**Kick-off: robot arm for the rental fleet**

A firm that rents out production equipment wants a six-axis industrial robot arm, supplied with a hose pack and a three-jaw air gripper, to load machine tools. Its units move to a new site every few weeks, are run by people who don't know them, and get hit. It will take 1,500 a year.

**What it must do**
- Carry 20 kg at the tool flange, tooling included, with a reach of 1,813 mm to the wrist centre.
- Turn its three main axes at 150°/s or more and its wrist axes at 360°/s or more, two shifts a day, and repeat within ±0.1 mm.
- Serve machines all round it, with no dead sector.
- Survive a run into the end stop of any main axis at full speed and load. Cheap parts may be spoiled; the main structure may not.
- Weigh no more than 300 kg with hose pack and gripper, and lift by crane in one piece.
- Keep the fixed base, with all that is attached to it, within 600 × 450 mm.
- Stand coolant spray and chips: IP65.
- Be zeroed on site without measuring instruments. Lines and stop parts must change in the renter's depot with hand tools.

**What it must fit**
- The renter's plinths: four M20 anchors on 370 × 310 mm.
- Tools to ISO 9409-1-50-7-M6.
- The renter's cabinet: 400 V servo drives, 24 V, axis positions over RS-485, a 40-pin size 16B motor plug, and air at 6 bar in 6 mm tube.

**Money and means**
The arm should cost us no more than €16,000 to build, without the cabinet. We are a machine builder with a foundry and a machine shop. Tooling for any one piece must stay under €25,000.

---

## What 20 kg at full stretch asks

I number the axes A1 (floor) to A6 (tool flange). A2 stands 160 mm off A1, the link is 780 mm, and the forearm is 860 mm with a 150 mm offset: 160 + 780 + √(860² + 150²) = 1,813 mm.

The worst case puts all 20 kg at the gripper's pads, 318 mm beyond A5 and 85 mm beside A6. Two-shift work means that the rated torque, not the peak, must hold the arm still.

| Axis | Torque needed to hold | Rated / peak |
|---|---|---|
| A2 | 20 × 9.81 × 1.982 = 389, plus about 700 own weight | 1,170 / 2,200 N m |
| A3 | 20 × 9.81 × 1.202 = 236, plus about 145 | 410 / 800 N m |
| A4, A5 | 20 × 9.81 × 0.33 = 65, plus the fork | 78 / 178 N m |
| A6 | 20 × 9.81 × 0.085 = 17 | 25 / 56 N m |

A1 holds no weight. Its 1,500 N m peak on about 190 kg m² reaches 200°/s in 0.44 s. Own weights are estimates. A2 and A3 run at about 93% of their rating, so mass beyond the elbow rules the layout.

## Keeping weight behind the elbow

| Choice | Taken | What loses, and why |
|---|---|---|
| Wrist motors | Three in a row behind the elbow | A5 and A6 motors at the wrist: 3.8 kg moves 1.05 m outward and adds 39 N m to A3, which has about 30 to spare |
| Main joints | Motor beside a hollow reducer | Motor in line: it fills the bore, so the cables loop outside, where they get hit |
| Link material | Aluminium | Ductile iron: about 2.6 times the weight at the same walls; A2's spare 80 N m pays for 10 kg at the elbow |
| Link tooling | Sand moulds | A steel die for a casting about 1 m long breaks the tooling limit |
| A1 stop | Pin that pushes a sliding block | Fixed block: a 30 mm lug and a 20 mm pin on a 152 mm radius cost 19° |

Base and column stay in ductile iron, as their weight loads neither A2 nor A3.

## Three hollow main joints

A1 and A2 use the same type of 3 kW motor and of cycloidal reducer, 36.75 to 1, which serves the cost aim. Pinions of 26 and 20 teeth on the 82-tooth centre gear make 116 and 151 to 1. A3 has a 1.3 kW motor and 124 to 1. The long A2 and A3 pinions each get a bearing near their teeth.

The brakes hold 20 × 151 = 3,000 N m at A2 and 9 × 124 = 1,100 at A3, well over the load.

The reducers' own bearings carry the links. Arm and load tilt A1 by about 1,260 N m at rest, and by 1,260 + 2,200 − 1,089 = about 2,370 at A2's peak. The twelve M12 screws of its output on 144 mm then take 2 × 2,370 / (12 × 0.072) = 5.5 kN each. The supplier must confirm the bearing for that tilt.

The link arm's waist is about 106 × 76 mm outside with 12 mm walls. As a hollow ellipse it has I ≈ 3.0 × 10⁶ mm⁴, so even A2's whole peak gives 2.2 × 10⁶ × 53 / (3.0 × 10⁶) = 39 MPa. A356-T6 yields near 165, but sand-cast it endures only about 60 in fatigue, so A1's sideways bending must still be added.

## A full turn, and a crash at its end

The sliding block gives way by 16.5° each way, so A1 turns ±185°. Beyond that it crushes a TPU buffer in a closed groove. The arm brings ½ × 190 × 3.5² ≈ 1,200 J; the buffer should take 1,500. A drive still pushing at its peak adds 1,500 × 0.52 = 780 J over the 30° stroke, which is too much: the renter's cabinet must cut the torque there, which is to be asked, or the buffer must take more.

A2 and A3 stop on polyurethane rings over unhardened pins of 30 and 20 mm. In a full-speed crash the pins should bend and spare the castings.

## A wrist driven through three shafts

Three concentric shafts run forward from the motors, the outer one only as far as the A4 joint. Belts drive the outer two, for A4 and A5; the A6 motor is coupled to the inner one. Strain wave units reduce 80, 80 and 50 to 1, and the A4 and A5 shafts turn at 430 / 6 × 80 = 5,733 rpm. Whirling is estimated to start at 9,600 rpm, still to be tested.

Spiral mitre gears turn the corners. A toothed belt in one cheek of the fork takes A6 round A5. The A4 bearing sees about 200 N m of tilt at rest and is rated for 450; the tilt at A3's peak is still to be worked out.

## Pieces at 1,500 a year

| Pieces | Material | Process, and what it asks |
|---|---|---|
| Base, column | Ductile iron | Cored sand casting, milled; 1° draft or more, mostly 2 to 3 mm stock |
| Links, wrist castings, connector box | A356 | The same; links in T6 |
| Pinions, mitre gears | 16MnCr5 | Hobbed or milled, hardened; mitre gears lapped; room for the hob to run out |
| Long shafts, tool flange | 42CrMo4 | Turned; shafts ground |
| Shaft pulleys, muff | 7075-T6 | Turned, slit to clamp |
| Flat covers | 5052 sheet | Laser cut |
| Rail, brackets | S235 sheet | Laser cut, some bent |
| Hose holders, sleeves, rings | PA6 | Injection moulded; equal halves share a mould |
| Stop block, buffers, keeper | 42CrMo4, TPU, S355 | Milled; moulded; laser cut |
| Adapter, web, gripper plate | 6061-T6 | Turned or milled |

Motors, reducers, bearings, seals, connectors and the gripper are bought. Its jaws push with 330 N each. That bends a finger, 20 × 24 mm and loaded 22 mm above its foot, to under 5 MPa.

## Lines inside, hose outside

Motor and resolver cables, air, sensor and bus lines rise through A1, and those for the arm go on through A2 and A3. They fill at most about 30% of the 49 and 39 mm openings. Clipped at mid-range, they twist 173, 181 and 210° a metre if the twist spreads evenly; they are rated for 360.

The wrist's centre is full of shafts, so the tool's lines run outside in a 49 mm hose. A spring draws up to 200 mm of it back along a rail: 0.12 N/mm, 13 N at rest and 37 N at full pull. Its wire is 2.5 mm thick: one of 3.8 mm would pull about 210 N and add 210 × 0.205 = 43 N m at A5 and 210 × 0.152 = 32 at A6, which only their peaks cover.

## Building it and mending it

Both main reducers go into the column, which is lowered on to the base and its stop. Link arm and arm follow, then the A4 drive and forearm. The wrist is built on a bench and slides in whole. Belts come through a hatch, and the A4 and A5 motors shift 1 mm each way to tension them. Tooling, cables, covers and hose pack come last.

Gauge pins zero A1, A2, A3 and A5; A4 and A6 have marks.

## Check against the brief

The model doesn't have the changes asked for below yet; all must be in it before its release.

| Target | Verdict |
|---|---|
| Reach 1,813 mm | Met |
| 20 kg, two shifts | To be tested: the holding margin on A2 and A3 is about 7%; weigh the first castings. At full pull the hose adds 37 × 0.205 = 7.6 N m at A5 and 37 × 0.152 = 5.6 at A6. That makes 65 + about 5 for the fork + 7.6 = 77.6 of 78 N m, and 17 + 5.6 = 22.6 of 25. A5 has no real margin, and starts and stops come on top: motor heat and reducer life must be worked out for the renter's duty cycle, with the tooling's true centre of gravity. Whether so soft a spring still draws the hose in is to be tested |
| 150 and 360°/s | Met: slowest 175 and 430°/s |
| ±0.1 mm | To be tested; no axis has an output encoder |
| No dead sector | Met: ±185° |
| End-stop crash | To be tested on all three axes, once the pins' bending work is summed up and A1's torque cut or stronger buffer is settled |
| 300 kg | Met by estimate: 259 kg |
| One crane lift | To be tested: the column has a thread for an M12 eye bolt, rated for 340 kg, but 228 mm off A1, so balance is unproven and it may tip. A lifting pose must be set that brings the centre of gravity under the eye and keeps the arm clear of the sling; if a trial lift finds none, the column needs more lifting points |
| Base 600 × 450 mm | Met: 545 × 370 mm |
| IP65 | Missed for the cable way, which is open at the elbow's window. The window needs a sealed entry, with A3's cable twist worked out anew. Missed too for the bare solder cups behind the connector plate: the plug-in sockets asked for below must seal at the back. A fixture hole that crosses the cable way has a rubber plug at each end; to be tested for motors, gear rooms and connector box |
| Zeroing on site | Met; A4 and A6 are set by eye, so more coarsely |
| Depot repair with hand tools | Hose pack met: it is screwed on, and its lines plug in. Missed for the main cables (arm off its plinth, two sockets soldered), bent stop pins (heat and a puller) and the A1 buffers (bonded in, under the column). The A1 buffers must lie unbonded under their screwed keeper, with a hold still to be worked out that stops them creeping along their groove. Sockets must plug in, and room for their plugs be found behind the connector plate. Pins must be held by screws, in a way still to be worked out that lets a bent one come out. To ask the renter: can the depot hoist arm and column for the rest? |
| Plinth, tool face, cabinet | Plinth met: four 22 mm holes on 370 × 310 mm. Cabinet met: 400 V motors, 24 V brakes, RS-485 board, 40-pin 16B inlet, 6 mm air inlets. Tool face missed with the hose pack on: a tool's pilot must be 5 mm longer, as the hose arm lies on the flange. It must clamp the flange's rim instead, of which only 4 mm stands clear of the A6 reducer, so the flange must be 5 mm longer. The tool dowel stands out 31 mm, so for tools with a shallow dowel hole a 24 mm one must come in the box, which enters the tool by 5 mm |
| €16,000 | Not costed, which must be done before release, for the tooling too; two equal main drives, three equal wrist motors, flat covers and no output encoders serve it |
| €25,000 tooling | Not costed; sand moulds and small plastic moulds serve it |

These weak spots stay open:
- The hose allows about one turn of A4 and A6 together, so cell programs must not wind them to opposite ends. A5 folds right back only with the hose clamp turned away, and A6 turns fully only with the wrist straight. As its users don't know the arm, I must ask the renter whether the cabinet can block such moves.
- Near the ends of the ranges the main cables bend tighter than is usual, so they are a wearing part. Their bend radii must be worked out, and loops that are too tight made longer.

A dropped workpiece I don't accept: at a friction of 0.15 the gripper's 1,000 N holds only 15 kg with no reserve. Heavy workpieces need fingers that hold by shape, made for each workpiece. The gripper must be marked with a limit of 5 kg for its own fingers, a third of what friction just holds. A piloted check valve on it must keep its grip if a hose tears; the valve's place and air lines are still to be worked out.

design.py (build123d, millimetres) builds the pieces and their assembly, and ends with product, the parts list, where each made piece names the folder of its shop programs. Its other words: bodies: what moves as one, the first standing still; joins: how the copies of a body hold; joints: a tree, each at 0 in the pose drawn; holds_by: the pair that keeps a setting, or hand, or load; couples: gears, screws, belts and cables; followers: pushed along until they touch; springs: their two ends; order: each copy with the way it comes from, and how far; show: about six seconds of the product at work; stands: false if it is held, hung or bolted down; mounted: what a wall, door or bench holds; pushed: stays until it is moved on; yearly: how many are made in a year; spec: the ratings, loads, sizes and flows of such a product; drives: what moves each axis; tools: tool points with their payload; harnesses: wires and cables with their ends, holds and runs, cut to length. Part 1 of 6:

FILE: design.py
"""Six-axis industrial robot, 20 kg at 1813 mm reach, with dress pack and three-jaw air gripper."""
import math
from bisect import bisect
from functools import cache
from itertools import accumulate, pairwise
from types import SimpleNamespace as Sizes
from typing import NamedTuple

from build123d import *


# ---- axes
A2_OUT, A2_UP = 160, 520
LINK, ELBOW_OFFSET, FOREARM, HAND = 780, 150, 860, 153
POSE = {"A1": 0, "A2": -136, "A3": 136, "A4": 0, "A5": 90, "A6": 0}
LIMITS = {"A1": (-185, 185), "A2": (-185, 65), "A3": (-138, 175), "A4": (-350, 350), "A5": (-130, 130), "A6": (-350, 350)}
# With the dress pack on, A5 folds right back only once the hose clamp is turned away from forearm and rail, and A6 turns right round only with the wrist straight, as the hose can't pass under the forearm.
MOVED_FIRST = {"A5": {"A4": 135, "A6": -120}, "A6": {"A5": 0}}
MASTERED = {"A2": -90, "A3": 90, "A5": 0}  # here, and with the other axes at 0, gauge pins and zero marks line up
GAUGE_PIN, WRIST_GAUGE_PIN, GAUGE_R = 8, 3, {"A1": 183, "A2": 141, "A3": 104, "A5": 48}
ZERO_MARK = (3, 8)

# ---- shop sizes
STOCK, DRAFT = 3, 1.5  # machining stock and draft of the castings
SHUT_OFF = 6  # lean of the faces on which the halves of a mould shut
LEAD = 0.8  # lead-in chamfer of pilots and bores
FIT, MILLED = 0.04, 0.12  # play of a pilot, and what a seat too large for the boring head has more
PRESS, LIGHT_PRESS = 0.02, 0.01  # interference of a bearing ring, and of a small ball bearing's
SLIP, PUSH = 0.02, 0.01  # play of a bearing ring that floats or is bonded, and of one that is pushed on by hand
PITCH = {3: 0.5, 4: 0.7, 5: 0.8, 6: 1, 8: 1.25, 10: 1.5, 12: 1.75, 20: 2.5}
TAP_DRILL = {3: 2.5, 4: 3.3, 5: 4.2, 6: 5, 8: 6.8, 10: 8.5, 12: 10.2}
CLEAR = {3: 3.4, 4: 4.5, 5: 5.5, 6: 6.6, 8: 9, 10: 11, 12: 13.5, 20: 22}
CAP_HEAD = {3: (5.5, 2.5), 4: (7, 3), 5: (8.5, 4), 6: (10, 5), 8: (13, 6), 10: (16, 8), 12: (18, 10)}  # ISO 4762: head, key
WASHER = {8: (8.4, 16, 1.6), 10: (10.5, 20, 2), 12: (13, 24, 2.5)}  # ISO 7089

# ---- reducers: z = 0 is the seat of the case's flange, the output looks up
MAIN_RED = Sizes(pilot=199, deep=32, od=250, flange=18, nose=34, core=170, step=22, out_d=176, out_z=38, pcd=228, n=16, m=10, sunk=0,
                 out_pcd=144, out_n=12, out_m=12, out_deep=22, dowel=(10, 20), bore=55, recess=(68, 4), sleeve=76, ratio=36.75, module=2, teeth=82, gear=(-50, -34))
ELBOW_RED = Sizes(pilot=144, deep=28, od=184, flange=14, nose=24, core=118, step=16, out_d=124, out_z=28, pcd=166, n=12, m=8, sunk=0,
                  out_pcd=98, out_n=12, out_m=10, out_deep=20, dowel=(6, 14), bore=45, recess=(56, 4), sleeve=58, ratio=49, module=1.5, teeth=43, gear=(-44, -30))
A4_RED = Sizes(pilot=96, deep=16, od=128, flange=34, nose=39, core=80, step=10, out_d=100, out_z=43, pcd=116, n=20, m=5, sunk=0,
               out_pcd=58, out_n=8, out_m=8, out_deep=15, dowel=ELBOW_RED.dowel, bore=24, recess=(30, 2), sleeve=44, ratio=80)
A5_RED = Sizes(pilot=80, deep=24, od=108, flange=21, nose=21, core=68, step=6, out_d=80, out_z=22, pcd=95, n=12, m=4, sunk=5,
               out_pcd=70, out_n=20, out_m=4, out_deep=10, dowel=None, bore=0, recess=(50, 4), sleeve=36, ratio=80)
A6_RED = Sizes(pilot=62, deep=19, od=88, flange=16, nose=16, core=52, step=-4, out_d=54, out_z=6, pcd=76, n=12, m=4, sunk=4.5,
               out_pcd=44, out_n=8, out_m=4, out_deep=9, dowel=None, bore=0, recess=(20, 3), sleeve=28, ratio=50)
RECESS = 3  # depth of the pilot recess that takes a reducer's output
MAIN_SEAL, ELBOW_SEAL = (55, 68, 8), (45, 55, 7)  # DIN 3760 seals with dust lips, on the cable tubes
MAIN_CHAMBER, ELBOW_CHAMBER = (176, 54), (124, 47)  # gear chamber across, and its floor under the seat
CHAMBER_WALL, TUBE_WALL = 13, 2
TUBE_BUSH = Sizes(wall=1, long=10, grip=8.5, nose=7, land=1.8, lead=1.9, tight=0.09)  # nylon ends of the cable tubes: the cable set bears on them, and their cone opens the lip seal, as DIN 3760 asks
OIL_PORT = Sizes(at=(-57, 0), d=8, ring=12)  # through the main reducer's carrier: A1 drains by it, and the link arm shuts that of A2
FACE_RING = Sizes(cord=2, deep=1.55, wide=2.5)  # O-rings under the motors and the cable tubes, and their groove

# ---- servo motors: z = 0 is the flange face, the shaft looks down
MAIN_MOTOR = Sizes(side=130, length=234, flange=14, notch=22, corner=13, pilot=110, lip=3.5, pcd=145, m=8, shaft=24, out=40, key=(8, 3, 28), cap=38)
ELBOW_MOTOR = Sizes(side=108, length=146, flange=14, notch=21, corner=12.5, pilot=80, lip=3.5, pcd=115, m=8, shaft=19, out=35, key=(6, 2.5, 22), cap=38)
WRIST_MOTOR = Sizes(side=60, length=164, flange=8, notch=11.5, corner=4, pilot=50, lip=2.5, pcd=70, m=5, shaft=14, out=36, key=None, cap=0)
CAP_COLLAR = 8
MOTOR_SKIN = Sizes(panel=(0.24, 0.68), proud=0.5, seam=0.86, screws=(0.5, 0.86), head=0.06)  # shares of a motor's length and side: raised side panels, the end cover's seam and its screws
MOTOR_SLIDE = 1  # slots in the wrist motors' flanges let them move so far each way, to tension a belt
A1_PINION = Sizes(module=2, teeth=26, face=18, length=51, hub=40, bearing=None, m=8, screw=20)  # length: from the motor's face
A2_PINION = Sizes(module=2, teeth=20, face=18, length=107, hub=39, bearing=(40, 52, 7), seat=64, collar=2, neck=32, m=8, screw=70)  # a 6808 carries it near its teeth
A3_PINION = Sizes(module=1.5, teeth=17, face=16, length=111, hub=33, bearing=(30, 42, 7), seat=66, collar=0, neck=20, m=6, screw=80)  # a 6806 likewise
RUN_OUT = 4  # width of the groove at the end of a pinion's keyway
A1_MOTOR_ANGLE, A2_MOTOR_ANGLE = 35, -25  # where each pinion stands on its centre gear
BACKLASH = 0.12

# ---- base
FOOT, FOOT_T, ANCHORS = (430, 370), 24, (370, 310)
BASE_R, BASE_WALL, BASE_TOP, DECK_UNDER = 182, 10, 277, 220
TUNNEL_W, TUNNEL_H, BASE_WINDOW = 236, 214, (176, 150)
STOP_R, STOP_PIN, STOP_PROUD = 152, (20, 40), 14
STOP_BLOCK = Sizes(wide=22, high=57, shoe=35.8, arc=20, lug=(14, 30), out=2, travel=16.5)  # trails in a curved groove, so that A1 passes half a turn each way
STOP_BUFFER = Sizes(high=35, arc=130, stroke=30, holes=22, hole=10.5)  # 74 Shore D; over its stroke, in degrees, it takes about 1500 J; A1 brings 1200 J at full load, reach and speed
STOP_GROOVE = Sizes(top=257, deep=36, play=0.1, corner=8.5, arc=STOP_BLOCK.arc + STOP_BLOCK.travel + STOP_BUFFER.arc)
KEEPER = Sizes(t=8, inner=126, outer=164, m=8, screws=134, angles=[side * a for a in (5, 15, 25, 35, 45, 55, 80, 105, 130, 155) for side in (1, -1)])  # shuts the block's shoe and the buffers in
DRAIN_Z = 230
SOLE_COVER = Sizes(d=340, pcd=362, ear=36, pocket=40, sunk=8)  # the loops of the cable set lie on it
BOX, BOX_WALL, BOX_Z = (222, 176, 104), 8, 114
ENTRY = Sizes(size=(98.5, 58), t=17, screws=(83, 32), grommet=(63, 42), window=(65, 45), box=32, column=18.5)  # split cable entry frames for the cut-out 10B, and the bores of their grommets

# ---- rotating column
DISC_R, DISC_Z, DISC_T = 195, 280, 20
DISC_CROWN = [(172, 301), (158, 322), (112, 345), (0, 349)]
A1_FACE = 364
SHOULDER_R, SHOULDER_FACE, A2_SEAT, A2_FACE, COLUMN_WALL = 130, -44, 80, -60, 9
SHOULDER_EDGE, SHOULDER_DOME = 12, (214, 11)  # the dome across and high; under it the cable set turns into A2
TOWER_FOOT = [(-128, 325), (18, 325)]
TOWER_FLANK = 57  # at this angle about A2 the shoulder runs into the wider arc of its rear flank, which takes in the A2 motor's pad
TOWER_ROWS = [(SHOULDER_FACE, 1.5, 234), (0, 0, 234), (40, 1.1, 206), (A2_SEAT + STOCK, 2.2, 140)]  # y, inset, radius of the flank
A2_MOTOR_BOSS = Sizes(d=132, sunk=3, high=22)
THROAT = [(-2, -1, 347, 64, 60), (-2, -1, 352, 64, 60), (-15, -6, 358, 54, 54), (-22, -9, 376, 56, 46), (-40, -8, 406, 60, 40)]  # x, y, z, wide, deep: the cable way over the A1 tube
THROAT_ROOF = Sizes(top=362, wide=84)
TOWER_POCKET, TOWER_POCKET_DEEP = [(-100, 356, 8), (-4, 356, 8), (-12, 396, 8), (-60, 396, 20), (-100, 378, 8)], 52  # on the far side
DISC_CHANNEL = [(128, 270), (129, 324, 5), (148, 315, 5), (149, 270)]  # cored from below
DISC_CHANNEL_ARCS = [(-168, A1_MOTOR_ANGLE - 20), (A1_MOTOR_ANGLE + 20, 168)]  # the disc stays solid round the A1 pinion's oil room and the stop pin
COLUMN_WINDOW = (-34, -48, 379.5)  # the A1 and A2 motor cables come out here, through a sealed entry
SHOULDER_BOSSES, SHOULDER_BOSS_HIGH = [(-167, 616), (-170, 449)], 14
SHOULDER_LUG = Sizes(t=22, edge=3, outline=[(-272, 566), (-272, 641, 7), (-226, 641), (-226, 600)])
EYE_BOSS = Sizes(x=-228, top=649, wide=30, long=70, high=44, draft=9, edge=2.5)  # its top runs out into the shoulder's crown
A2_STOP_R, A2_STOP_LEAD = 143, 36  # the buffers stand this many degrees beyond the range
BIG_BUFFER = Sizes(d=54, high=22, proud=53, pin=(30, 100))  # a ring on an unhardened pin, which bends in a crash at full speed
SMALL_BUFFER = Sizes(d=30, high=25, proud=25, pin=(20, 75), boss=(18, 21))  # boss: its radii at top and foot
A2_PLUGS, A2_DRAIN = (155, 180), 230  # the ways that filler, level plug and drain look

# ---- link arm: x runs from A2 to A3, y to its lower edge, z to the far side
LINK_PARTING, LINK_WALL = 150, 12
LINK_ROWS = [(0, -111, 104, 137, 216), (110, -98, 82, 136, 214), (230, -79, 69, 134, 208), (340, -60, 63, 128, 200),
             (480, -45, 61, 115, 191), (630, -43, 70, 109, 187), (700, -52, 78, 108, 187), (780, -72, 84, 108, 187)]
LINK_FULLNESS = (3, 8)  # crowned on the far side, nearly flat on the near one
SHOULDER_HEAD = Sizes(x=0, r=116, near=135, far=221, hub=98, seat=22, opening=172, cover=204, pcd=190, n=6, red=MAIN_RED, axis="A2", ear=150)
ELBOW_HEAD = Sizes(x=LINK, r=89, near=106, far=191, hub=72, seat=19, opening=122, cover=152, pcd=138, n=4, red=ELBOW_RED, axis="A3", ear=180 - MASTERED["A3"])
LINK_HATCH = Sizes(x=320, far=205, opening=60, cover=86, pcd=74, n=4)  # its clip shares the cable set's free length between A2 and A3 as their ranges ask
LINK_CLAMP_Z = 152
BRACKET = Sizes(t=2, wide=36, foot=32, leg=48, screws=[(-22, -10), (-22, 10)], window=(20, 26))  # the cable set is tied to it
TIE_EAR = Sizes(x=-22, wide=20, out=16, slot=(8, 4), bar=6)  # on that bracket's foot, for the air hoses
ARM_BRACKET = (720, 14, -75)
AIR_BRACKET = Sizes(t=3, outline=[(726, -68, 4), (822, -68, 4), (822, -108, 8), (796, -134, 8), (726, -134, 4)], screw=(812, -88), spare=((752, -122), 10))  # the arm's own air lines end on it
AIR_ELBOW = Sizes(at=(749, -80), lean=15, d=12, leg=14, ear=(-9, -9), ear_t=5)
AIR_COUPLING = Sizes(at=(782, -104), lean=-14, d=18, long=62, mouth=15, thread=(10, 1, 7), heads=(22, 16), leg=16, clip=17)  # long: from elbow to elbow; clip: how far its screw stands beside it
CLIP_BAND = 15  # DIN 3016
BASE_CLIP, CABLE_CLIP = (32, 32), (26, 23)  # the bundle, and how far it lies beside the screw
A2_LUG = [(120, 22), (152, 30), polar(170, 24), polar(120, 24)]
A3_LUG = (108, 20, 40)  # from A3, long, wide
LUG_HIGH, EAR_BACK, COVER_T = 22, 6, 3

# ---- arm, forearm and wrist: x runs back from the wrist centre along A4, y to the far side
ARM_FRONT, ARM_REAR, ARM_WALL, REAR_WALL = 575, 966, 9, 11
ARM_ROWS = [(575, 69, -69, 69, 2), (640, 69, -69, 69, 2), (700, 72, -68, 69, 2.1), (780, 84, -64, 66, 2.4),
            (860, 98, -54, 60, 3), (920, 103, -47, 54, 4), (966, 103, -44, 49, 4.5)]  # x, half width, bottom, top, fullness
ARM_BORE, ARM_PILOT = 86, 100
ELBOW_R, A3_SEAT, A3_FACE, ELBOW_FACE, A3_DRUM_R = 97, 78, -62, -44, 79
BULKHEAD = (861, 876)
RAIL_Z, RAIL_SCREWS = 75, [(636, -12), (636, 12), (726, -12), (726, 12)]
PLATE_Y, PLATE_BOSSES = -117, [(657, -15), (707, -15)]
BELT_HATCH = Sizes(x=914, z=60, window=(66, 56), cover=(84, 84), screws=(56, 70))
NAME_FIELD = Sizes(on_arm=(708, -40, 25), on_link=(252, 40, 146), size=(120, 30), high=1.5)
MOTOR_PITCH = 65
A4_SEAT, WRIST_HOUSING_R = 472, (64.5, 69)
FOREARM_OUTLINE = [(161, 64), (176, 64), (204, 59), (238, 50.5), (278, 49.5), (352, 55.5), (432, 64)]
FOREARM_BORE, FOREARM_WEB, FOREARM_SPIGOT = 82, 12, 94
NECK_OUTLINE = [(30, 35), (60, 35), (85, 37.5), (113, 46), (146, 62.5), (161, 64)]
HEAD_R, HEAD_Y = 54, (-60, 40)
NECK_SCREWS = Sizes(m=5, pcd=114, step=10, n=5, grip=10, floor=48, pocket=(42, 54, 3.5))  # n in each of four pockets
ARM_SCREWS = Sizes(m=6, pcd=122, step=12, n=4, grip=11, floor=52, pocket=(54, 52, 3.5))
NECK_SCOOP = Sizes(x=127, floor=44, pocket=(28, 46, 5.5))
CHEEK_R, CHEEK_Y = 60, (-104, -82)
CHEEK_TAPER, FORK_DRAFT = [(45, -78), (37, -122)], 1.2
GEAR_CHEEK_R, GEAR_CHEEK_Y, GEAR_POCKET = 53, (41, 85), (45.5, 54.5)  # pocket: radius, floor
CROSS_DROP, BARREL_R, A6_SEAT = 85, 44, -133
BARREL_NOSE = [(10, -58), (44, -92)]  # clears the neck at both ends of A5
WRIST_COVER = Sizes(d=83, boss=57, sunk=10, flange=5, jack=32)
TOOL_FLANGE = Sizes(d=63, pcd=50, recess=(31.5, 6), m=6, dowel=6)  # ISO 9409-1-50-7-M6

# ---- wrist drive train
TAIL_BEARING, NECK_BEARING, CHEEK_BEARING, CROSS_BEARING = (30, 42, 7), (20, 37, 9), (40, 52, 7), (10, 26, 8)  # 6806, 6904, 6808, 6000
STEADY_BEARING, IDLER_BEARING, TUBE_BEARING = (10, 15, 4), (15, 32, 9), (20, 32, 7)  # 6700, 6002, 6804
NECK_SEAL, CHEEK_SEAL, CROSS_SEAL = (25, 40, 7), (38, 48, 4), (10, 22, 7)  # the mitre gears run in oil; each lip has a hard, ground track that no bearing ring passes
SEAL_GAP, SHIM = 0.5, 0.5  # a shim under each bearing sleeve sets the backlash of its gears
OUTER_SHAFT = Sizes(d=30, bore=24, x0=480, x1=896, body=(510, 868), seat=(868, 875))  # the body keeps the tube's skin; the tail bearing is pressed on the seat
MIDDLE_SHAFT = Sizes(d=20, bore=14, x0=194, x1=924, seat=(STEADY_BEARING[1] + SLIP, 170))  # ground all over; a seat with a shoulder is reamed in from each end
MID_BEARING_X, REAR_BEARING_X = 419.5, 897  # they carry the middle shaft in the forearm's web and in the A4 pulley
STEADIES = (MIDDLE_SHAFT.x0 + MIDDLE_SHAFT.seat[1] - STEADY_BEARING[2], MIDDLE_SHAFT.x1 - MIDDLE_SHAFT.seat[1])  # they carry the inner shaft; the pair first whirls at 9600 rpm, and runs at 5733
SPLINE = Sizes(module=0.5, teeth=18, backlash=0.04, tips=9.9, x0=913)  # it passes the steadies freely, and slides as the arm warms
INNER_SHAFT = Sizes(d=10, x0=14, x1=928, track=48, relieved=9.6, journal=10, ramp=2, neck=(7.5, 896))  # it is relieved between its journals, which slide in the steadies
CIRCLIP = Sizes(groove=9.6, slot=1.1, t=1, wide=1.8, lug=3.3, eye=1.5)  # DIN 471 10 x 1
TUBE_CIRCLIP = Sizes(groove=19, slot=1.3, t=1.2, wide=2.6, lug=4, eye=2)  # DIN 471 20 x 1.2
CROSS_SHAFT = Sizes(d=10, z0=14, z1=78, seats=[(28, 36), (52, 60)])  # from the apex of its mitre gear; the seal runs between the seats
SPIRAL, CROWNING, LEFT_HAND, RIGHT_HAND = 30, 0.02, -1, 1  # of the mitre gears, which are lapped in pairs
SMALL_MITRE = Sizes(module=2, teeth=16, face=6, bore=10, hub=18, end=28, pin=23, seats=[])
A5_DRIVER = Sizes(module=2, teeth=24, face=7, bore=12, hub=32, end=192, pin=None,  # it houses the inner shaft's locating bearing and seal
                  seats=[(CROSS_BEARING[1] + SLIP, SMALL_MITRE.end + CROSS_BEARING[2]), (CROSS_SEAL[1], 45)])
QUILL = Sizes(track=(49, 56.5), land=22.5, seat=60, relief=(18.4, 2), thread=174, pitch=1, tail=18)  # the A5 driving gear's own shaft; a cone leads from the land up to the seal's track
QUILL_NUT, NECK_SPACER = Sizes(d=32, high=9.5, face=25, slot=(4, 2)), (20.1, 24)  # M20 x 1, self-locking
WAVE_SPRING = Sizes(inner=29.5, outer=36.6, t=0.45, waves=3, room=2, free=3.8)  # it preloads the neck bearings with 100 N
A5_DRIVEN = Sizes(module=2, teeth=24, face=7, bore=12, hub=24, end=35, pin=31, seats=[])
CROSS_PULLEY = Sizes(teeth=28, wide=10, flange=50, hub=18, z0=60, pin=64.5, belt=73.5, pcd=30, disc=2)
IDLER = Sizes(x=20, throw=2.5, foot=19)  # it bears on the wrist belt's back, and is set by turning its eccentric
PIN_D = 3
NECK_SLEEVE = Sizes(d=50, nose=None, pilot=58, seat=24, flange=(80, 6), pcd=69, length=104, through=30,  # front, rear: the bores in each end, across and deep
                    front=[NECK_SEAL[1:], (NECK_BEARING[1] - PRESS, NECK_SEAL[2] + 1 + NECK_BEARING[2])], rear=(NECK_BEARING[1] + SLIP, NECK_BEARING[2] + WAVE_SPRING.room))
CROSS_SLEEVE = Sizes(d=CHEEK_BEARING[0] - PUSH, nose=(CHEEK_SEAL[0], 4.5), pilot=42, seat=14, flange=(68, 5), pcd=58, length=27, through=20,  # the cheek seal runs on its nose
                     front=[(CROSS_BEARING[1] - LIGHT_PRESS, CROSS_BEARING[2]), (CROSS_SEAL[1], CROSS_BEARING[2] + SEAL_GAP + CROSS_SEAL[2])], rear=(CROSS_BEARING[1] - LIGHT_PRESS, CROSS_BEARING[2]))
BELT = Sizes(pitch=5, wide=9, back=1.1, land=0.57, groove=3.4, deep=2.2)  # HTD 5M
PULLEY = Sizes(teeth=30, wide=10, flange=(49, 1.5))  # flanged in front on the shafts and behind on the motors, which so slide into their belts
BELT_X = {"A4": 927, "A5": 940}
CLAMP = Sizes(m=3, screw=12, slit=1.5, seat=5, beside=3)  # two screws draw a slit hub shut
A4_INPUT = Sizes(bore=OUTER_SHAFT.d, hub=A4_RED.sleeve, slit=(-36, -16), screws=-30)
A4_PULLEY = Sizes(bore=OUTER_SHAFT.d, hub=44, x0=875, land=(33.5, 4), bell=37, floor=REAR_BEARING_X + TUBE_BEARING[2], bearing=TUBE_BEARING, slit=(875, 893), screws=884)
A5_PULLEY = Sizes(bore=MIDDLE_SHAFT.d, hub=35, x0=905, land=None, bell=24, floor=MIDDLE_SHAFT.x1, bearing=None, slit=(905, 923), screws=911)
MUFF = [Sizes(bore=QUILL.tail, hub=36, slit=(175, 190), screws=181), Sizes(bore=MIDDLE_SHAFT.d, hub=36, slit=(215, 199), screws=209)]  # joins the middle shaft to the quill
MOTOR_PULLEY = Sizes(bore=WRIST_MOTOR.shaft, hub=30, slit=(22, 7), screws=17)
COUPLING = Sizes(bore=WRIST_MOTOR.shaft, hub=30, nose=14, body=22, steps=(926, 947), slit=(960, 936), screws=954)

# ---- dress pack
HOSE_D, HOSE_GRIP, HOSE_Y = 49, 47, 30  # ribs of the smaller bore sit in the hose's grooves
RAIL_T, CARRIER_T = 6, 5
RAIL_BOLTS = [(486, -8), (590, -8)]  # they join the rail to its carrier
HOLDER = Sizes(bore=60, wide=40, long=92, high=50, pitch=74, wall=3, cap=44, ear=4)
FRONT_HOLDER_X, REAR_HOLDER_X, END_CLAMP = 190, 672, (694, -150)
TOOL_CLAMP = (-152, -138)
TRUMPET = Sizes(bore=55, mouth=96, flare=22, collar=74)
END_SLEEVE = Sizes(collar=68, nose=46)
GATE_PAD = Sizes(beside=4, size=(1.5, 4, 2.4))
HOSE_CLIP = Sizes(bore=HOSE_D + 6, t=0.8, wide=9, at=56)
RING = Sizes(d=74, wide=32, end=60, pitch=61)
COLLAR_X = 533
WEAR_RINGS = [(-69, 62, 60, 44, 4), (-103, 50, 13, 60, 18)]  # x, y, z, slope and sideways slant of the hose
SPRING = Sizes(wire=2.5, outer=62, coils=15, free=410, stroke=200)  # it pulls 37 N at most, as its pull loads A5 and A6
RAIL_EDGE = -22
RAIL_OUTLINE = [(166, RAIL_EDGE, 6), (790, RAIL_EDGE, 6), (790, 78, 6), (166, 78, 6)]
CARRIER_OUTLINE = [(474, RAIL_EDGE, 4), (621, RAIL_EDGE, 10), (670, -200, 6), (730, -200, 6), (740, RAIL_EDGE), (740, 56, 6), (474, 56, 4)]  # its wing takes the air block and the hose's end clamp
AIR_BLOCK = Sizes(at=(668, -44), size=(40, 22, 18), pitch=14, screws=32, mouth=22)
GROMMET = Sizes(at=(763, 50), bore=28, hole=36, d=40, lip=2.5)  # the air hoses come up through the rail
SENSOR_CLIP, SENSOR_CLIP_SPOT = (6, 13), (718, -63)
PIPE_CLAMP = Sizes(at=(685, END_CLAMP[1]), size=(53, 30, 13), pipe=12, pitch=29)  # DIN 3015-3, size 2; it is empty
HOSE_ARM = Sizes(t=5, wide=56, down=33, radius=6, bolts=(34, -176))  # bolts: their pitch and height
CLAMP_PLATE = Sizes(t=5, head=(94, 38), wide=72, bottom=-214, slot=(28, 14), slot_z=-199)  # the slot takes a tie for the tool's own leads
PLATE_OUTLINE = [(586, -3, 5), (727, -3, 6), (727, -153, 6), (586, -153, 5), (567, -132, 5), (567, -48, 5), (586, -24, 5)]
PLATE_T = 3
PLATE_WINDOWS, PLATE_EARTH_SPOT = [(582, -116, 23), (663, -126, 33), (704, -126, 33)], (714, -100)
PLATE_SOCKETS = {"sensor": (584, -72), "bus": (630, -71), "power": (681, -80), "spare": (624, -126)}  # power and spare are capped and not wired

# ---- tooling
ADAPTER = Sizes(d=70, high=15)
GRIPPER_Z, GRIPPER_X = -318, -50
GRIPPER_PLATE = Sizes(t=14, d=88, wide=44)
WEB_T = 20
DIAMOND_PLAY = 0.1  # off the lands of a diamond pin
TOOL_DOWEL, BRACKET_DOWEL = (TOOL_FLANGE.dowel, 45), (6, 14)  # two dowels locate the web, and a dowel and a diamond pin each side of the gripper plate
GRIPPER = Sizes(d=92, round=54, high=90, flat=33, jaw=(30, 16, 14), jaw_r=27, stroke=8, pcd=70, m=6, jaws=(30, 150, 270), ports=[(-16, 24), (0, 30), (16, 24)])
FINGER = Sizes(wide=24, outline=[(-16, 0), (32, 0), (32, 56), (12, 56), (12, 22, 5.5), (-16, 22)], screws=[(-9.5, 0), (1.5, 0)], pin=44)


# ================================================================ ways, planes and features
UP, DOWN, NEAR, FAR, FRONT, REAR = (0, 0, 1), (0, 0, -1), (0, -1, 0), (0, 1, 0), (-1, 0, 0), (1, 0, 0)
ON_BASE = (Align.CENTER, Align.CENTER, Align.MIN)
DIAGONALS = (45, 135, 225, 315)


def sin(degrees):
    return math.sin(math.radians(degrees))


def cos(degrees):
    return math.cos(math.radians(degrees))


def tan(degrees):
    return math.tan(math.radians(degrees))


def polar(r, degrees, about=(0, 0)):
    return about[0] + r * cos(degrees), about[1] + r * sin(degrees)


def circle_of(d, n, start=None):
    """n spots on a pitch circle; the first stands half a step off x unless start says otherwise."""
    return [polar(d / 2, (180 / n if start is None else start) + 360 * k / n) for k in range(n)]


def corners(wide, high):
    return [(wide / 2, high / 2), (-wide / 2, high / 2), (-wide / 2, -high / 2), (wide / 2, -high / 2)]


def face_at(x, y, z, way):
    """The plane of a face that looks along way."""
    return Plane((x, y, z), x_dir=(0, 1, 0) if way[0] else (1, 0, 0), z_dir=way)


def outline(points, plane=Plane.XY):
    """A sketch through points (u, v) or (u, v, corner radius)."""
    flat = [p[:2] for p in points]
    if sum(a[0] * b[1] - a[1] * b[0] for a, b in zip(flat, flat[1:] + flat[:1])) < 0:
        flat.reverse()
    with BuildSketch(plane) as sketch:
        Polygon(*flat, align=None)
        for u, v, radius in (p for p in points if len(p) > 2):
            fillet(sketch.vertices().sort_by_distance((u, v, 0))[0], radius)
    return sketch.sketch


def oblong(plane, wide, high, radius):
    with BuildSketch(plane) as sketch:
        RectangleRounded(wide, high, radius)
    return sketch.sketch


def sector(plane, inner, outer, half_angle, radius):
    """Part of a ring about the plane's origin, to both sides of x, with round corners."""
    with BuildSketch(plane) as sketch:
        with BuildLine():
            CenterArc((0, 0), outer, -half_angle, 2 * half_angle)
            Line(polar(outer, half_angle), polar(inner, half_angle))
            ThreePointArc(polar(inner, half_angle), (inner, 0), polar(inner, -half_angle))
            Line(polar(inner, -half_angle), polar(outer, -half_angle))
        make_face()
        fillet(sketch.vertices(), radius)
    return sketch.sketch


def turned(points, plane=Plane.XY, mode=Mode.ADD):
    """Revolves a profile of (radius, height) or (radius, height, corner radius) about the plane's normal."""
    revolve(outline(points, Plane(plane.origin, plane.x_dir, -plane.y_dir)), Axis(plane.origin, plane.z_dir), mode=mode)


def sleeve(inner, outer, z0, z1, plane=Plane.XY, mode=Mode.ADD):
    turned([(inner / 2, z0), (outer / 2, z0), (outer / 2, z1), (inner / 2, z1)], plane, mode)


def bore(face, d, depth, lead=0, above=STOCK + 3):
    """A flat-bottomed bore in a face, with its lead-in."""
    mouth = [(d / 2, -lead), (d / 2 + lead, 0)] if lead else []
    turned([(0, -depth), (d / 2, -depth), *mouth, (d / 2 + lead, above), (0, above)], face, Mode.SUBTRACT)


def seat_d(pilot):
    return pilot + MILLED * (pilot > 100)


def tight(bearing, press=PRESS):
    """Across and deep: the seat that a bearing is pressed into."""
    return bearing[1] - press, bearing[2]


def pilot_profile(seat, tip, shoulder, lead=0.5):
    """A pilot for a seat of that diameter, from its chamfered tip to its shoulder."""
    r = (seat - FIT) / 2
    return [(r - lead, tip), (r, tip + math.copysign(lead, shoulder - tip)), (r, shoulder)]


def skim(face, d, above=STOCK + 5):
    """Takes the stock off a round face."""
    sleeve(0, d, 0, above, face, Mode.SUBTRACT)


def boss(face, d, high, draft=3, edge=2):
    """A cast boss whose top is the face."""
    turned([(0, 0), (d / 2, 0, edge), (d / 2 + high * tan(draft), -high), (0, -high)], face)


def dome(face, d, high):
    with BuildSketch(Plane(face.origin, face.x_dir, -face.y_dir)) as sketch:
        with BuildLine():
            TangentArc((0, high), (d / 2, 0), tangent=(1, 0))
            Polyline((d / 2, 0), (0, 0), (0, high))
        make_face()
    revolve(sketch.sketch, Axis(face.origin, face.z_dir))


def pad(face, wide, high, deep, radius=6):
    """A cast pad whose top is the face, drafted both ways from a parting that runs along its x."""
    slope = high / 2 * tan(DRAFT)
    loft([oblong(Plane(face.from_local_coords((0, side * high / 2, -deep / 2)), face.x_dir, face.y_dir), wide + grow, deep + grow, radius)
          for side, grow in ((-1, 0), (0, 2 * slope), (1, 0))], ruled=True)


def drafted_ends(first, last, reach, plane):
    """Trims a casting to two machined ends with their stock, drafted both ways from a parting along the plane's x."""
    slope = reach * tan(DRAFT)
    extrude(outline([(first - 2, -reach), (first - 2 - slope, 0), (first - 2, reach), (last + 2, reach), (last + 2 + slope, 0), (last + 2, -reach)], plane), 200, both=True, mode=Mode.INTERSECT)


class Holes(NamedTuple):
    """Like holes in one face. tap: thread and its length; sunk: counterbore across and deep; fine: the pitch, if it is not the coarse one."""
    face: Plane
    spots: list
    d: float
    depth: float
    blind: bool = False
    tap: tuple = None
    sunk: tuple = None
    reamed: bool = False
    fine: float = None

    @property
    def pitch(self):
        return self.fine or PITCH[self.tap[0]]

    def cut(self):
        r = self.d / 2
        wall = [(0, -self.depth - self.blind * r / tan(59)), (r, -self.depth)]
        if self.tap:
            wall = wall + [(r, -self.tap[1])] if self.blind else wall[:1]
            wall.append((r := self.tap[0] / 2, -self.tap[1]))
        if self.sunk:
            wall += [(r, -self.sunk[1]), (r := self.sunk[0] / 2, -self.sunk[1])]
        above = STOCK + 3 if self.sunk else 0.5
        drill = Solid.revolve(outline([*wall, (r, above), (0, above)], Plane.XZ).face(), 360, Axis.Z)
        with Locations(*self.places()):
            add(drill, mode=Mode.SUBTRACT)

    def places(self, lift=0):
        return [self.face.location * Pos(u, v, lift) for u, v in self.spots]

    def seats(self):
        """Where the heads of their screws bear."""
        return self.places(-self.sunk[1] if self.sunk else 0)

    def threads(self):
        m, length = self.tap
        return [{"male": False, "d": m, "pitch": self.pitch, "from": a.position, "to": b.position} for a, b in zip(self.places(), self.places(-length))]


def tapped(face, spots, m, engaged):
    """Blind threads for screws that go in by engaged."""
    return Holes(face, spots, TAP_DRILL[m], engaged + 4 * PITCH[m], True, (m, engaged + 2 * PITCH[m]))


def tapped_through(face, spots, m, wall):
    return Holes(face, spots, TAP_DRILL[m], wall, False, (m, wall))


def plug_hole(face, wall):
    """M12 x 1.5, for a DIN 906 or DIN 908 plug."""
    return Holes(face, [(0, 0)], 10.5, wall, tap=(12, wall), fine=1.5)


def pin_holes(face, spots, pin, proud):
    """For pins that are pressed home and stand out by proud."""
    return Holes(face, spots, pin[0] - PRESS, pin[1] - proud, blind=pin[0] < 25, reamed=True)


def dowel_hole(face, reducer, deeper=0):
    """Between two screws of a reducer's output; the dowel clocks the link."""
    return Holes(face, [(reducer.out_pcd / 2, 0)], reducer.dowel[0], reducer.dowel[1] / 2 + deeper, blind=True, reamed=True)


def gauge_hole(face, axis, angle, depth, blind=False):
    """One of the two holes that a gauge pin passes when the axis is mastered."""
    return Holes(face, [polar(GAUGE_R[axis], angle)], WRIST_GAUGE_PIN if axis == "A5" else GAUGE_PIN, depth, blind, reamed=True)


def zero_mark(face, d, angle):
    """A half-round notch in a rim."""
    return Holes(face, [polar(d / 2, angle)], *ZERO_MARK)


def clearance(face, spots, m, wall, sunk=None, spot=1):
    """Clearance holes; sunk: the depth of a counterbore or spot face, which is spot wider than the head."""
    return Holes(face, spots, CLEAR[m], wall, sunk=None if sunk is None else (CAP_HEAD[m][0] + spot, sunk))


def pocket_spots(screws):
    """Four groups of screws on one pitch circle."""
    return [polar(screws.pcd / 2, middle + screws.step * (k - (screws.n - 1) / 2)) for middle in DIAGONALS for k in range(screws.n)]


def pocket_floors(x, floor):
    """The floors of four pockets round the x axis."""
    return [Plane((x, *polar(floor, a)), (1, 0, 0), (0, *polar(1, a))) for a in DIAGONALS]


def spindle(curve, before, after):
    """Revolves about x an outline that runs through the points before, along a curve, and through the points after."""
    with BuildSketch() as sketch:
        with BuildLine():
            Spline(*curve)
            Polyline(curve[-1], *after, *before, curve[0])
        make_face()
    revolve(sketch.sketch, Axis.X)


def section(x, y0, y1, z0, z1, n, mid, slope):
    """The outline across x: y0 to y1 wide at height mid, z0 to z1 high; n is its fullness above and below, slope its draft."""
    y, half, edges = (y0 + y1) / 2, (y1 - y0) / 2, []
    for high, power in zip((z1 - mid, z0 - mid), n):
        lean = slope * abs(high)
        turns = [k * math.pi / 400 for k in range(401)]
        rise = [abs(math.sin(t)) ** (2 / power) if 0 < k < 400 else 0 for k, t in enumerate(turns)]
        fine = [Vector(x, y + (half - lean * r) * math.copysign(abs(math.cos(t)) ** (2 / power), math.cos(t)), mid + high * r) for t, r in zip(turns, rise)]
        run = [0, *accumulate((b - a).length for a, b in zip(fine, fine[1:]))]
        spots = [(bisect(run, s := run[-1] * k / 16) - 1, s) for k in range(1, 16)]
        points = [fine[0], *(fine[i] + (fine[i + 1] - fine[i]) * ((s - run[i]) / (run[i + 1] - run[i])) for i, s in spots), fine[-1]]
        ways = [Vector(0, -lean, way * high).normalized() * (run[-1] / 16) for way in (1, -1)]
        edges.append(Edge.make_spline(points, ways, parameters=list(range(17)), scale=False))
    return Wire(edges)


def even(rows, count=20):
    """Rows at even steps, on curves that pass through the given ones and never overshoot them."""
    flat = [(*r[:5], *r[5], r[6]) for r in rows]
    steps = [b[0] - a[0] for a, b in zip(flat, flat[1:])]
    rates = [[(v - u) / h for u, v in zip(a, b)] for a, b, h in zip(flat, flat[1:], steps)]
    slopes = [rates[0], *([2 * p * q / (p + q) if p * q > 0 else 0 for p, q in zip(a, b)] for a, b in zip(rates, rates[1:])), rates[-1]]
    out = []
    for i in range(count):
        s, k = i * sum(steps) / (count - 1), 0
        while k < len(steps) - 1 and s > steps[k]:
            s, k = s - steps[k], k + 1
        t, h = s / steps[k], steps[k]
        r = [(1 + 2 * t) * (1 - t) ** 2 * a + t * (1 - t) ** 2 * h * p + t * t * (3 - 2 * t) * b + t * t * (t - 1) * h * q
             for a, b, p, q in zip(flat[k], flat[k + 1], slopes[k], slopes[k + 1])]
        out.append((*r[:5], (r[5], r[6]), r[7]))
    return out


def flowing(rows, at=Plane.XY):
    """A smooth solid along x through rows (x, y0, y1, z0, z1, fullness above and below, widest line)."""
    return Solid.make_loft([at * section(*row, tan(DRAFT + 1)) for row in even(rows)])


def name_field(body, place, way):
    """The raised field for the maker's name; it follows the body's surface."""
    with BuildPart() as field:
        add(Pos(Vector(way) * NAME_FIELD.high) * body)
        extrude(oblong(face_at(*place, way), *NAME_FIELD.size, 3), 50, taper=DRAFT, mode=Mode.INTERSECT)
    return field.part


def centres(reducer, pinion):
    return reducer.module * (reducer.teeth + pinion.teeth) / 2


def tip_d(gear):
    return gear.module * (gear.teeth + 2)


def motor_screws(face, motor, engaged):
    return tapped(face, circle_of(motor.pcd, 4), motor.m, engaged)


def motor_pilot(face, motor):
    bore(face, motor.pilot + 2 * FACE_RING.wide, FACE_RING.deep)
    bore(face.offset(-FACE_RING.deep), seat_d(motor.pilot), motor.lip + 0.5 - FACE_RING.deep, 0.3, 1)


def pilot_floor(face, motor):
    return face.offset(-motor.lip - 0.5)


def pinion_seat(pinion):
    """Across, and deep from the motor's face: the bore in which a pinion's bearing floats."""
    return pinion.bearing[1] + SLIP, pinion.seat + pinion.bearing[2] + 1


def case_screws(seat, reducer, engaged):
    return tapped(seat, circle_of(reducer.pcd, reducer.n), reducer.m, engaged)


def gear_room(seat, reducer, chamber):
    """The cored room for a hollow reducer and its centre gear, with the hole for the cable tube."""
    r, hole = reducer.pilot / 2 - STOCK, reducer.bore / 2 + 2
    turned([(0, 12), (r, 12), (r, STOCK - reducer.deep), (chamber[0] / 2 + 1, STOCK - reducer.deep), (chamber[0] / 2, -chamber[1], 3),
            (hole, -chamber[1]), (hole, -chamber[1] - CHAMBER_WALL + 3), (hole + 4, -chamber[1] - CHAMBER_WALL - 1), (0, -chamber[1] - CHAMBER_WALL - 1)], seat)


def reducer_seat(seat, reducer, chamber, seal):
    bore(seat, seat_d(reducer.pilot), reducer.deep + 0.5, LEAD)
    bore(seat.offset(-chamber[1]), seal[1], seal[2], above=2)


# ================================================================ base
A1_OUTPUT = face_at(0, 0, DISC_Z - MAIN_RED.out_z, UP)
DECK = A1_OUTPUT.offset(RECESS)
BASE_REAR = face_at(FOOT[0] / 2, 0, BOX_Z, REAR)
STOP_PAD = face_at(0, 0, STOP_GROOVE.top, UP)
STOP_FLOOR = STOP_PAD.offset(-STOP_GROOVE.deep)
KEEPER_SEAT = (2 * KEEPER.inner - 8, 2 * KEEPER.outer + 1)
BASE_KEEPER = tapped(STOP_PAD, [polar(KEEPER.screws, angle) for angle in KEEPER.angles], KEEPER.m, 17)
BASE_DOWEL, BASE_GAUGE = dowel_hole(A1_OUTPUT, MAIN_RED), gauge_hole(face_at(0, 0, BASE_TOP - 4, UP), "A1", 0, 16, True)
BASE_PORT = Holes(A1_OUTPUT, [OIL_PORT.at], OIL_PORT.d, A1_OUTPUT.origin.Z - DRAIN_Z, blind=True)
BASE_DRAIN = plug_hole(face_at(6 - BASE_R, 0, DRAIN_Z, FRONT), 14)._replace(depth=BASE_R - 6 + OIL_PORT.at[0], blind=True)
BASE_ANCHORS = Holes(face_at(0, 0, FOOT_T, UP), corners(*ANCHORS), CLEAR[20], FOOT_T, sunk=(42, 2))
BASE_JACKS = tapped_through(BASE_ANCHORS.face, corners(ANCHORS[0] - 110, ANCHORS[1] + 20), 8, FOOT_T + STOCK)  # for levelling screws
BASE_RELIEFS = Holes(face_at(0, 0, 0, DOWN), BASE_JACKS.spots, 14, 5, blind=True)
BASE_PINS = Holes(face_at(0, 0, 0, DOWN), [(-198, -90), (-198, 90)], 12, 14, blind=True, reamed=True)
BASE_COVER = tapped(face_at(0, 0, SOLE_COVER.sunk, DOWN), circle_of(SOLE_COVER.pcd, 4), 4, 7)
BASE_CARRIER = clearance(face_at(0, 0, DECK_UNDER, DOWN), circle_of(MAIN_RED.out_pcd, MAIN_RED.out_n), MAIN_RED.out_m, 28, sunk=0, spot=4)
BOX_SPOTS = corners(BASE_WINDOW[0] + 16, 96)
BASE_BOX = tapped(BASE_REAR, BOX_SPOTS, 6, 14)
BASE_CLAMP = tapped(face_at(128, 32, 90, DOWN), [(0, 0)], 6, 10)
BASE_EARTH = tapped(face_at(128, 46, 90, DOWN), [(0, 0)], 5, 9)
BASE_BOND = tapped(face_at(196, -84, TUNNEL_H - 1, UP), [(0, 0)], 8, 14.5)  # for the cell's bonding conductor


def stop_track(plane, half_angle, radius, play=0):
    return sector(plane, STOP_R - STOP_BLOCK.wide / 2 - play, STOP_R + STOP_BLOCK.wide / 2 + play, half_angle, radius)


STOP_TRACK = stop_track(STOP_FLOOR, STOP_GROOVE.arc, STOP_GROOVE.corner, STOP_GROOVE.play)


@cache
def base_outside():
    with BuildPart() as base:
        extrude(oblong(Plane.XY.offset(-STOCK), *FOOT, 30), FOOT_T + STOCK, taper=DRAFT)
        top, deck = BASE_R - BASE_TOP * tan(DRAFT), DECK.origin.Z
        turned([(0, 0), (BASE_R, 0), (top, BASE_TOP, 3), (top - 8, BASE_TOP, 3), (top - 10, deck - 4, 4), (104, deck - 4), (100, deck + STOCK), (0, deck + STOCK)])
        reach = FOOT[0] / 2 + 2 + TUNNEL_H * tan(1)
        extrude(outline([(100, -TUNNEL_W / 2), (reach, -TUNNEL_W / 2, 8), (reach, TUNNEL_W / 2, 8), (100, TUNNEL_W / 2)], Plane.XY.offset(-STOCK)), TUNNEL_H + STOCK, taper=1)
        turned([(KEEPER.inner - 1.5, deck - 6), (KEEPER.inner - 0.5, STOP_GROOVE.top + STOCK), (top - 4, STOP_GROOVE.top + STOCK), (top - 4, deck - 6)])
        boss(Plane(BASE_GAUGE.places()[0]), 24, BASE_TOP - TUNNEL_H)
        for angle in (122, 158, 202, 238):  # ribs beside the front anchors
            loft([oblong(Plane((*polar(175, angle), z), (*polar(1, angle), 0)), long, wide, 4) for z, long, wide in ((FOOT_T - 2, 70, 16), (150, 10, 9))])
    return base.part


@cache
def base_room():
    with BuildPart() as room:
        inner, under = BASE_R - BASE_WALL, STOP_FLOOR.origin.Z - BASE_WALL
        turned([(0, -20), (inner, -20), (inner - 6, under, 8), (KEEPER.screws + 2, under, 8), (KEEPER.inner, DECK_UNDER + 7, 8), (104, DECK_UNDER + 7), (92, DECK_UNDER - 2), (36, DECK_UNDER - 2),
                (29, DECK_UNDER + 8), (29, BASE_TOP), (0, BASE_TOP)])
        extrude(oblong(BASE_REAR.offset(20), *BASE_WINDOW, 20), -130)
        for holes in (BASE_CLAMP, BASE_EARTH):
            turned([(0, 2), (9, 2), (15, -143), (0, -143)], holes.face, Mode.SUBTRACT)
        extrude(oblong(face_at(-130, 0, DECK_UNDER - 2, UP), 100, 20, 4), 12, taper=-15, mode=Mode.SUBTRACT)  # rib round the drain
    return room.part


@cache
def make_base():
    with BuildPart() as base:
        add(base_outside())
        add(base_room(), mode=Mode.SUBTRACT)
        skim(face_at(0, 0, 0, DOWN), 600)
        skim(BASE_REAR, 460, 12)
        skim(DECK, 212)
        for holes in (BASE_CLAMP, BASE_EARTH, BASE_BOND):
            skim(holes.face, 22)
        bore(DECK, seat_d(MAIN_RED.out_d), RECESS, LEAD)
        sleeve(*KEEPER_SEAT, 0, STOCK + 1, STOP_PAD, Mode.SUBTRACT)
        extrude(STOP_TRACK, STOP_GROOVE.deep + 1, mode=Mode.SUBTRACT)
        for place in BASE_COVER.places():
            skim(Plane(place), SOLE_COVER.pocket, SOLE_COVER.sunk)
        for holes in (BASE_ANCHORS, BASE_JACKS, BASE_RELIEFS, BASE_PINS, BASE_COVER, BASE_CARRIER, BASE_BOX, BASE_CLAMP, BASE_KEEPER, BASE_DOWEL, BASE_GAUGE, BASE_PORT, BASE_DRAIN, BASE_EARTH, BASE_BOND):
            holes.cut()
    return base.part


# ================================================================ rotating column
A2_XZ = (-A2_OUT, A2_UP)
A1_SEAT_FACE = face_at(0, 0, DISC_Z, DOWN)
A2_SEAT_FACE = face_at(-A2_OUT, A2_SEAT, A2_UP, FAR)
A1_MOTOR_FACE = face_at(*polar(centres(MAIN_RED, A1_PINION), A1_MOTOR_ANGLE), A1_FACE, UP)
A2_MOTOR_XZ = polar(centres(MAIN_RED, A2_PINION), A2_MOTOR_ANGLE, A2_XZ)
A2_MOTOR_FACE = face_at(A2_MOTOR_XZ[0], A2_FACE, A2_MOTOR_XZ[1], NEAR)
COLUMN_A1, COLUMN_A2 = case_screws(A1_SEAT_FACE, MAIN_RED, 17), case_screws(A2_SEAT_FACE, MAIN_RED, 17)

COLUMN_M1, COLUMN_M2 = motor_screws(A1_MOTOR_FACE, MAIN_MOTOR, 11), motor_screws(A2_MOTOR_FACE, MAIN_MOTOR, 11)
COLUMN_BUFFERS = pin_holes(A2_SEAT_FACE, [polar(A2_STOP_R, -(180 + end + way * A2_STOP_LEAD)) for end, way in zip(LIMITS["A2"], (-1, 1))], BIG_BUFFER.pin, BIG_BUFFER.proud)
COLUMN_BOSSES = tapped(face_at(0, SHOULDER_FACE - SHOULDER_BOSS_HIGH, 0, NEAR), SHOULDER_BOSSES, 8, 8)
COLUMN_EYE = tapped(face_at(EYE_BOSS.x, 0, EYE_BOSS.top, UP), [(0, 0)], 12, 20.5)  # for a DIN 580 eye bolt
COLUMN_RIM = tapped_through(A1_SEAT_FACE, [polar(DISC_R - 12, a) for a in (75, -75)], 10, DISC_T + 1)
COLUMN_GATE = face_at(DISC_R - 3.5, 0, DISC_Z, REAR)  # the flat where the gate is milled off
COLUMN_PIN = pin_holes(A1_SEAT_FACE, [(-STOP_R, 0)], STOP_PIN, STOP_PROUD)
COLUMN_GAUGES = [gauge_hole(A1_SEAT_FACE, "A1", 0, DISC_T + 1), gauge_hole(A2_SEAT_FACE, "A2", SHOULDER_HEAD.ear - 180 - MASTERED["A2"], 16, True)]
COLUMN_ENTRY = tapped(face_at(*COLUMN_WINDOW, NEAR), corners(*ENTRY.screws), 5, 8)
ENTRY_SEAT = oblong(COLUMN_ENTRY.face, ENTRY.size[0] + 28, ENTRY.size[1] + 1, 10.5)
COLUMN_CLIP = tapped(face_at(-46, 11.5, 380, NEAR), [(0, 0)], 6, 10)


def a2_plug(xz, angle, wall):
    """An oil hole in the plane of the A2 gear."""
    return plug_hole(Plane((xz[0], 37, xz[1]), FAR, (cos(angle), 0, sin(angle))), 16)._replace(depth=wall, blind=True)


COLUMN_OIL = [plug_hole(face_at(40, -60, 352, UP), 19), *(a2_plug(polar(SHOULDER_R, angle, A2_XZ), angle, 43) for angle in A2_PLUGS),
              a2_plug(polar(62, A2_DRAIN, (-A2_OUT, A2_UP - MAIN_CHAMBER[0] / 2)), A2_DRAIN, 68)]


def touching(centre, r, spot, way):
    """The angle about its centre at which a line from the spot touches a circle."""
    u, v = spot[0] - centre[0], spot[1] - centre[1]
    return math.degrees(math.atan2(v, u) + way * math.acos(r / math.hypot(u, v)))


def tower_outline(y, inset, flank):
    """The shoulder, round about A2 and drawn down to the disc."""
    r, hub = SHOULDER_R - inset, polar(SHOULDER_R - flank, TOWER_FLANK, A2_XZ)
    front, rear = ((x + lean * inset, z) for (x, z), lean in zip(TOWER_FOOT, (1.6, -1)))
    first, last = touching(hub, flank - inset, rear, 1), touching(A2_XZ, r, front, -1) % 360
    with BuildSketch(face_at(0, y, 0, NEAR)) as sketch:
        with BuildLine():
            Polyline(polar(r, last, A2_XZ), front, rear, polar(flank - inset, first, hub))
            CenterArc(hub, flank - inset, first, TOWER_FLANK - first)
            CenterArc(A2_XZ, r, TOWER_FLANK, last - TOWER_FLANK)
        make_face()
    return sketch.sketch


def lifting_lug():
    """A slim rib, and the round-ended boss of the eye bolt."""
    eye, top = EYE_BOSS, COLUMN_EYE.face
    with BuildPart() as rib:
        extrude(outline(SHOULDER_LUG.outline, Plane.XZ), SHOULDER_LUG.t / 2, both=True, taper=2 * DRAFT)
        fillet(rib.faces().filter_by(Axis.Y).edges(), SHOULDER_LUG.edge)
    with BuildPart() as seat:
        with BuildSketch(top), Locations(((eye.long - eye.wide) / 2, 0)):
            SlotOverall(eye.long, eye.wide)
        extrude(amount=-eye.high, taper=-eye.draft)
        fillet(seat.faces().sort_by(Axis.Z)[-1].edges(), eye.edge)
        for side in (1, -1):
            split(bisect_by=Plane(top.offset(-0.1).origin, z_dir=(0, side * sin(DRAFT), cos(DRAFT))), keep=Keep.BOTTOM)
    return [rib.part, seat.part]


def motor_pad(face, motor, grow):
    half, cut = motor.side / 2 + grow, motor.corner
    return outline([(u * a, v * b, 6) for u, v, order in ((1, 1, 1), (-1, 1, -1), (-1, -1, 1), (1, -1, -1)) for a, b in [(half, half - cut), (half - cut, half)][::order]], face)


def a2_motor_pad():
    """A low rim behind the motor's flange, which keeps within the shoulder's outline."""
    face, inset, flank = TOWER_ROWS[0]
    ends = (A2_FACE - STOCK, 0), (face + SHOULDER_EDGE, 1)
    with BuildPart() as rim:
        loft([motor_pad(A2_MOTOR_FACE.offset(A2_FACE - y), MAIN_MOTOR, 0.5 + grow) for y, grow in ends])
        loft([tower_outline(y, inset + 1.2 - grow, flank) for y, grow in ends], mode=Mode.INTERSECT)
    return rim.part


@cache
def column_outside():
    with BuildPart() as column:
        loft([tower_outline(*row) for row in TOWER_ROWS[:2]])
        fillet(column.faces().sort_by(Axis.Y)[0].edges().filter_by(lambda e: e.center().Z > TOWER_FOOT[0][1] + 1), SHOULDER_EDGE)
        loft([tower_outline(*row) for row in TOWER_ROWS[1:]])
        dome(face_at(-A2_OUT, SHOULDER_FACE, A2_UP, NEAR), *SHOULDER_DOME)
        turned([(0, DISC_Z - STOCK), (DISC_R, DISC_Z - STOCK), (DISC_R, DISC_Z + DISC_T, 3), *[(*p, 10) for p in DISC_CROWN[:-1]], DISC_CROWN[-1]])
        x, y, z = A1_MOTOR_FACE.origin
        high = z + STOCK - DISC_Z - 8
        loft([oblong(face_at(x, v, z + STOCK - high / 2, FAR), MAIN_MOTOR.side + grow, high + grow, 6) for v, grow in ((-4, 4), (0, 6), (y + MAIN_MOTOR.side / 2, 0))], ruled=True)
        add(a2_motor_pad())
        boss(A2_MOTOR_FACE.offset(-A2_MOTOR_BOSS.sunk), A2_MOTOR_BOSS.d, A2_MOTOR_BOSS.high, 20)
        add(lifting_lug())
        for place in COLUMN_BOSSES.places():
            boss(Plane(place), 24, SHOULDER_BOSS_HIGH + 2, 12)
        extrude(oblong(COLUMN_ENTRY.face.offset(2), ENTRY.size[0] + 2, ENTRY.size[1] + 24, 6), COLUMN_WINDOW[1] - 2, taper=-DRAFT)
        extrude(outline(TOWER_POCKET, face_at(0, A2_SEAT + STOCK, 0, NEAR)), TOWER_POCKET_DEEP, taper=3, mode=Mode.SUBTRACT)
        pad(face_at(0, 0, THROAT_ROOF.top, UP), THROAT_ROOF.wide, THROAT_ROOF.wide, 26)
    return column.part


@cache
def column_room():
    with BuildPart() as room:
        back = A2_SEAT - MAIN_CHAMBER[1] - CHAMBER_WALL
        floor = DISC_Z + MAIN_CHAMBER[1] + CHAMBER_WALL
        with BuildSketch(face_at(0, back, 0, NEAR)):  # the cable way from A1 to A2
            add(outline([(-96, floor + 4, 10), (-12, floor + 4), (-12, 408, 10), (-60, 440, 20), (-100, 480), (-200, 500), (-196, 440, 30), (-96, 384, 10)]))
            with Locations(A2_XZ):
                Circle(SHOULDER_R - 24)
        extrude(amount=back - SHOULDER_FACE - COLUMN_WALL)
        dome(face_at(-A2_OUT, SHOULDER_FACE + COLUMN_WALL, A2_UP, NEAR), 2 * SHOULDER_R - 50, SHOULDER_DOME[1])
        sleeve(0, A2_PINION.bearing[1] + 14, A2_FACE - back - 1, 0, A2_MOTOR_FACE, Mode.SUBTRACT)
        for place in COLUMN_M2.places():
            sleeve(0, 20, -COLUMN_M2.depth - 8, 0, Plane(place), Mode.SUBTRACT)
        gear_room(A1_SEAT_FACE, MAIN_RED, MAIN_CHAMBER)
        gear_room(A2_SEAT_FACE, MAIN_RED, MAIN_CHAMBER)
        loft([oblong(face_at(x, y, z, UP), wide, deep, 16) for x, y, z, wide, deep in THROAT], ruled=True)
        extrude(oblong(COLUMN_ENTRY.face.offset(12), *ENTRY.window, 8), -50)
        turned([(0, 2), (8, 2), (10, -14), (0, -14)], COLUMN_CLIP.face, Mode.SUBTRACT)
        for first, last in DISC_CHANNEL_ARCS:
            revolve(outline(DISC_CHANNEL, Plane.XZ.rotated((0, 0, first))), Axis.Z, last - first)
        for face, pinion in ((A1_MOTOR_FACE, A1_PINION), (A2_MOTOR_FACE, A2_PINION)):
            sleeve(0, tip_d(pinion) - 2, 1.5 - pinion.length, 12, face)
    return room.part


@cache
def make_column():
    with BuildPart() as column:
        add(column_outside())
        add(column_room(), mode=Mode.SUBTRACT)
        skim(A1_SEAT_FACE, 2 * DISC_R + 10)
        skim(A2_SEAT_FACE, 2 * A2_STOP_R + 36)
        skim(COLUMN_GATE, 96)
        for seat in (A1_SEAT_FACE, A2_SEAT_FACE):
            reducer_seat(seat, MAIN_RED, MAIN_CHAMBER, MAIN_SEAL)
        for face, pinion in ((A1_MOTOR_FACE, A1_PINION), (A2_MOTOR_FACE, A2_PINION)):
            extrude(oblong(face, MAIN_MOTOR.side + 10, MAIN_MOTOR.side + 14, 10.5), STOCK + 5, mode=Mode.SUBTRACT)
            motor_pilot(face, MAIN_MOTOR)
            bore(face, tip_d(pinion) + 4, pinion.length + 1.5)
        bore(A2_MOTOR_FACE, *pinion_seat(A2_PINION))
        bore(pilot_floor(A2_MOTOR_FACE, MAIN_MOTOR), pinion_seat(A2_PINION)[0], 2, LEAD, 1)
        extrude(ENTRY_SEAT, STOCK, mode=Mode.SUBTRACT)
        skim(COLUMN_CLIP.face, 20)
        for holes in (COLUMN_A1, COLUMN_A2, COLUMN_M1, COLUMN_M2, COLUMN_BUFFERS, COLUMN_BOSSES, COLUMN_EYE, COLUMN_RIM, COLUMN_PIN, COLUMN_ENTRY, COLUMN_CLIP, *COLUMN_OIL, *COLUMN_GAUGES):
            holes.cut()
    return column.part


# ================================================================ link arm
SHOULDER_HEAD.output, ELBOW_HEAD.output = A2_SEAT + MAIN_RED.out_z, A3_SEAT + ELBOW_RED.out_z
HEADS = (SHOULDER_HEAD, ELBOW_HEAD)
LINK_CARRIERS = [clearance(face_at(h.x, 0, h.output + h.seat, UP), circle_of(h.red.out_pcd, h.red.out_n), h.red.out_m, h.seat)._replace(sunk=(WASHER[h.red.out_m][1] + 1, 0)) for h in HEADS]
LINK_DOWELS = [dowel_hole(face_at(h.x, 0, h.output, DOWN), h.red) for h in HEADS]
LINK_GAUGES = [gauge_hole(face_at(h.x, 0, h.near + 1, DOWN), h.axis, -h.ear, LINK_PARTING + EAR_BACK - h.near - 1) for h in HEADS]
LINK_COVERS = [tapped(face_at(h.x, 0, h.far, UP), circle_of(h.pcd, h.n), 4, 7) for h in (*HEADS, LINK_HATCH)]
LINK_RELIEFS = [Holes(face_at(h.x, 0, h.output, DOWN), circle_of(h.red.recess[0] + 14, 4, 0), 12, 5, blind=True) for h in HEADS]
LINK_FIXTURE = [holes._replace(d=CLEAR[6], depth=26, blind=False) for holes in LINK_RELIEFS]  # take the studs of the milling fixture
LINK_GATE = face_at(1.6 - SHOULDER_HEAD.r, 0, LINK_PARTING, FRONT)  # the flat where the gate is milled off
LINK_CLAMP = tapped(face_at(LINK_HATCH.x - 6, 13, LINK_CLAMP_Z, UP), [(0, 0)], 6, 10)
LINK_EARTH = tapped(face_at(LINK_HATCH.x + 8, 10, LINK_CLAMP_Z, UP), [(0, 0)], 5, 9)
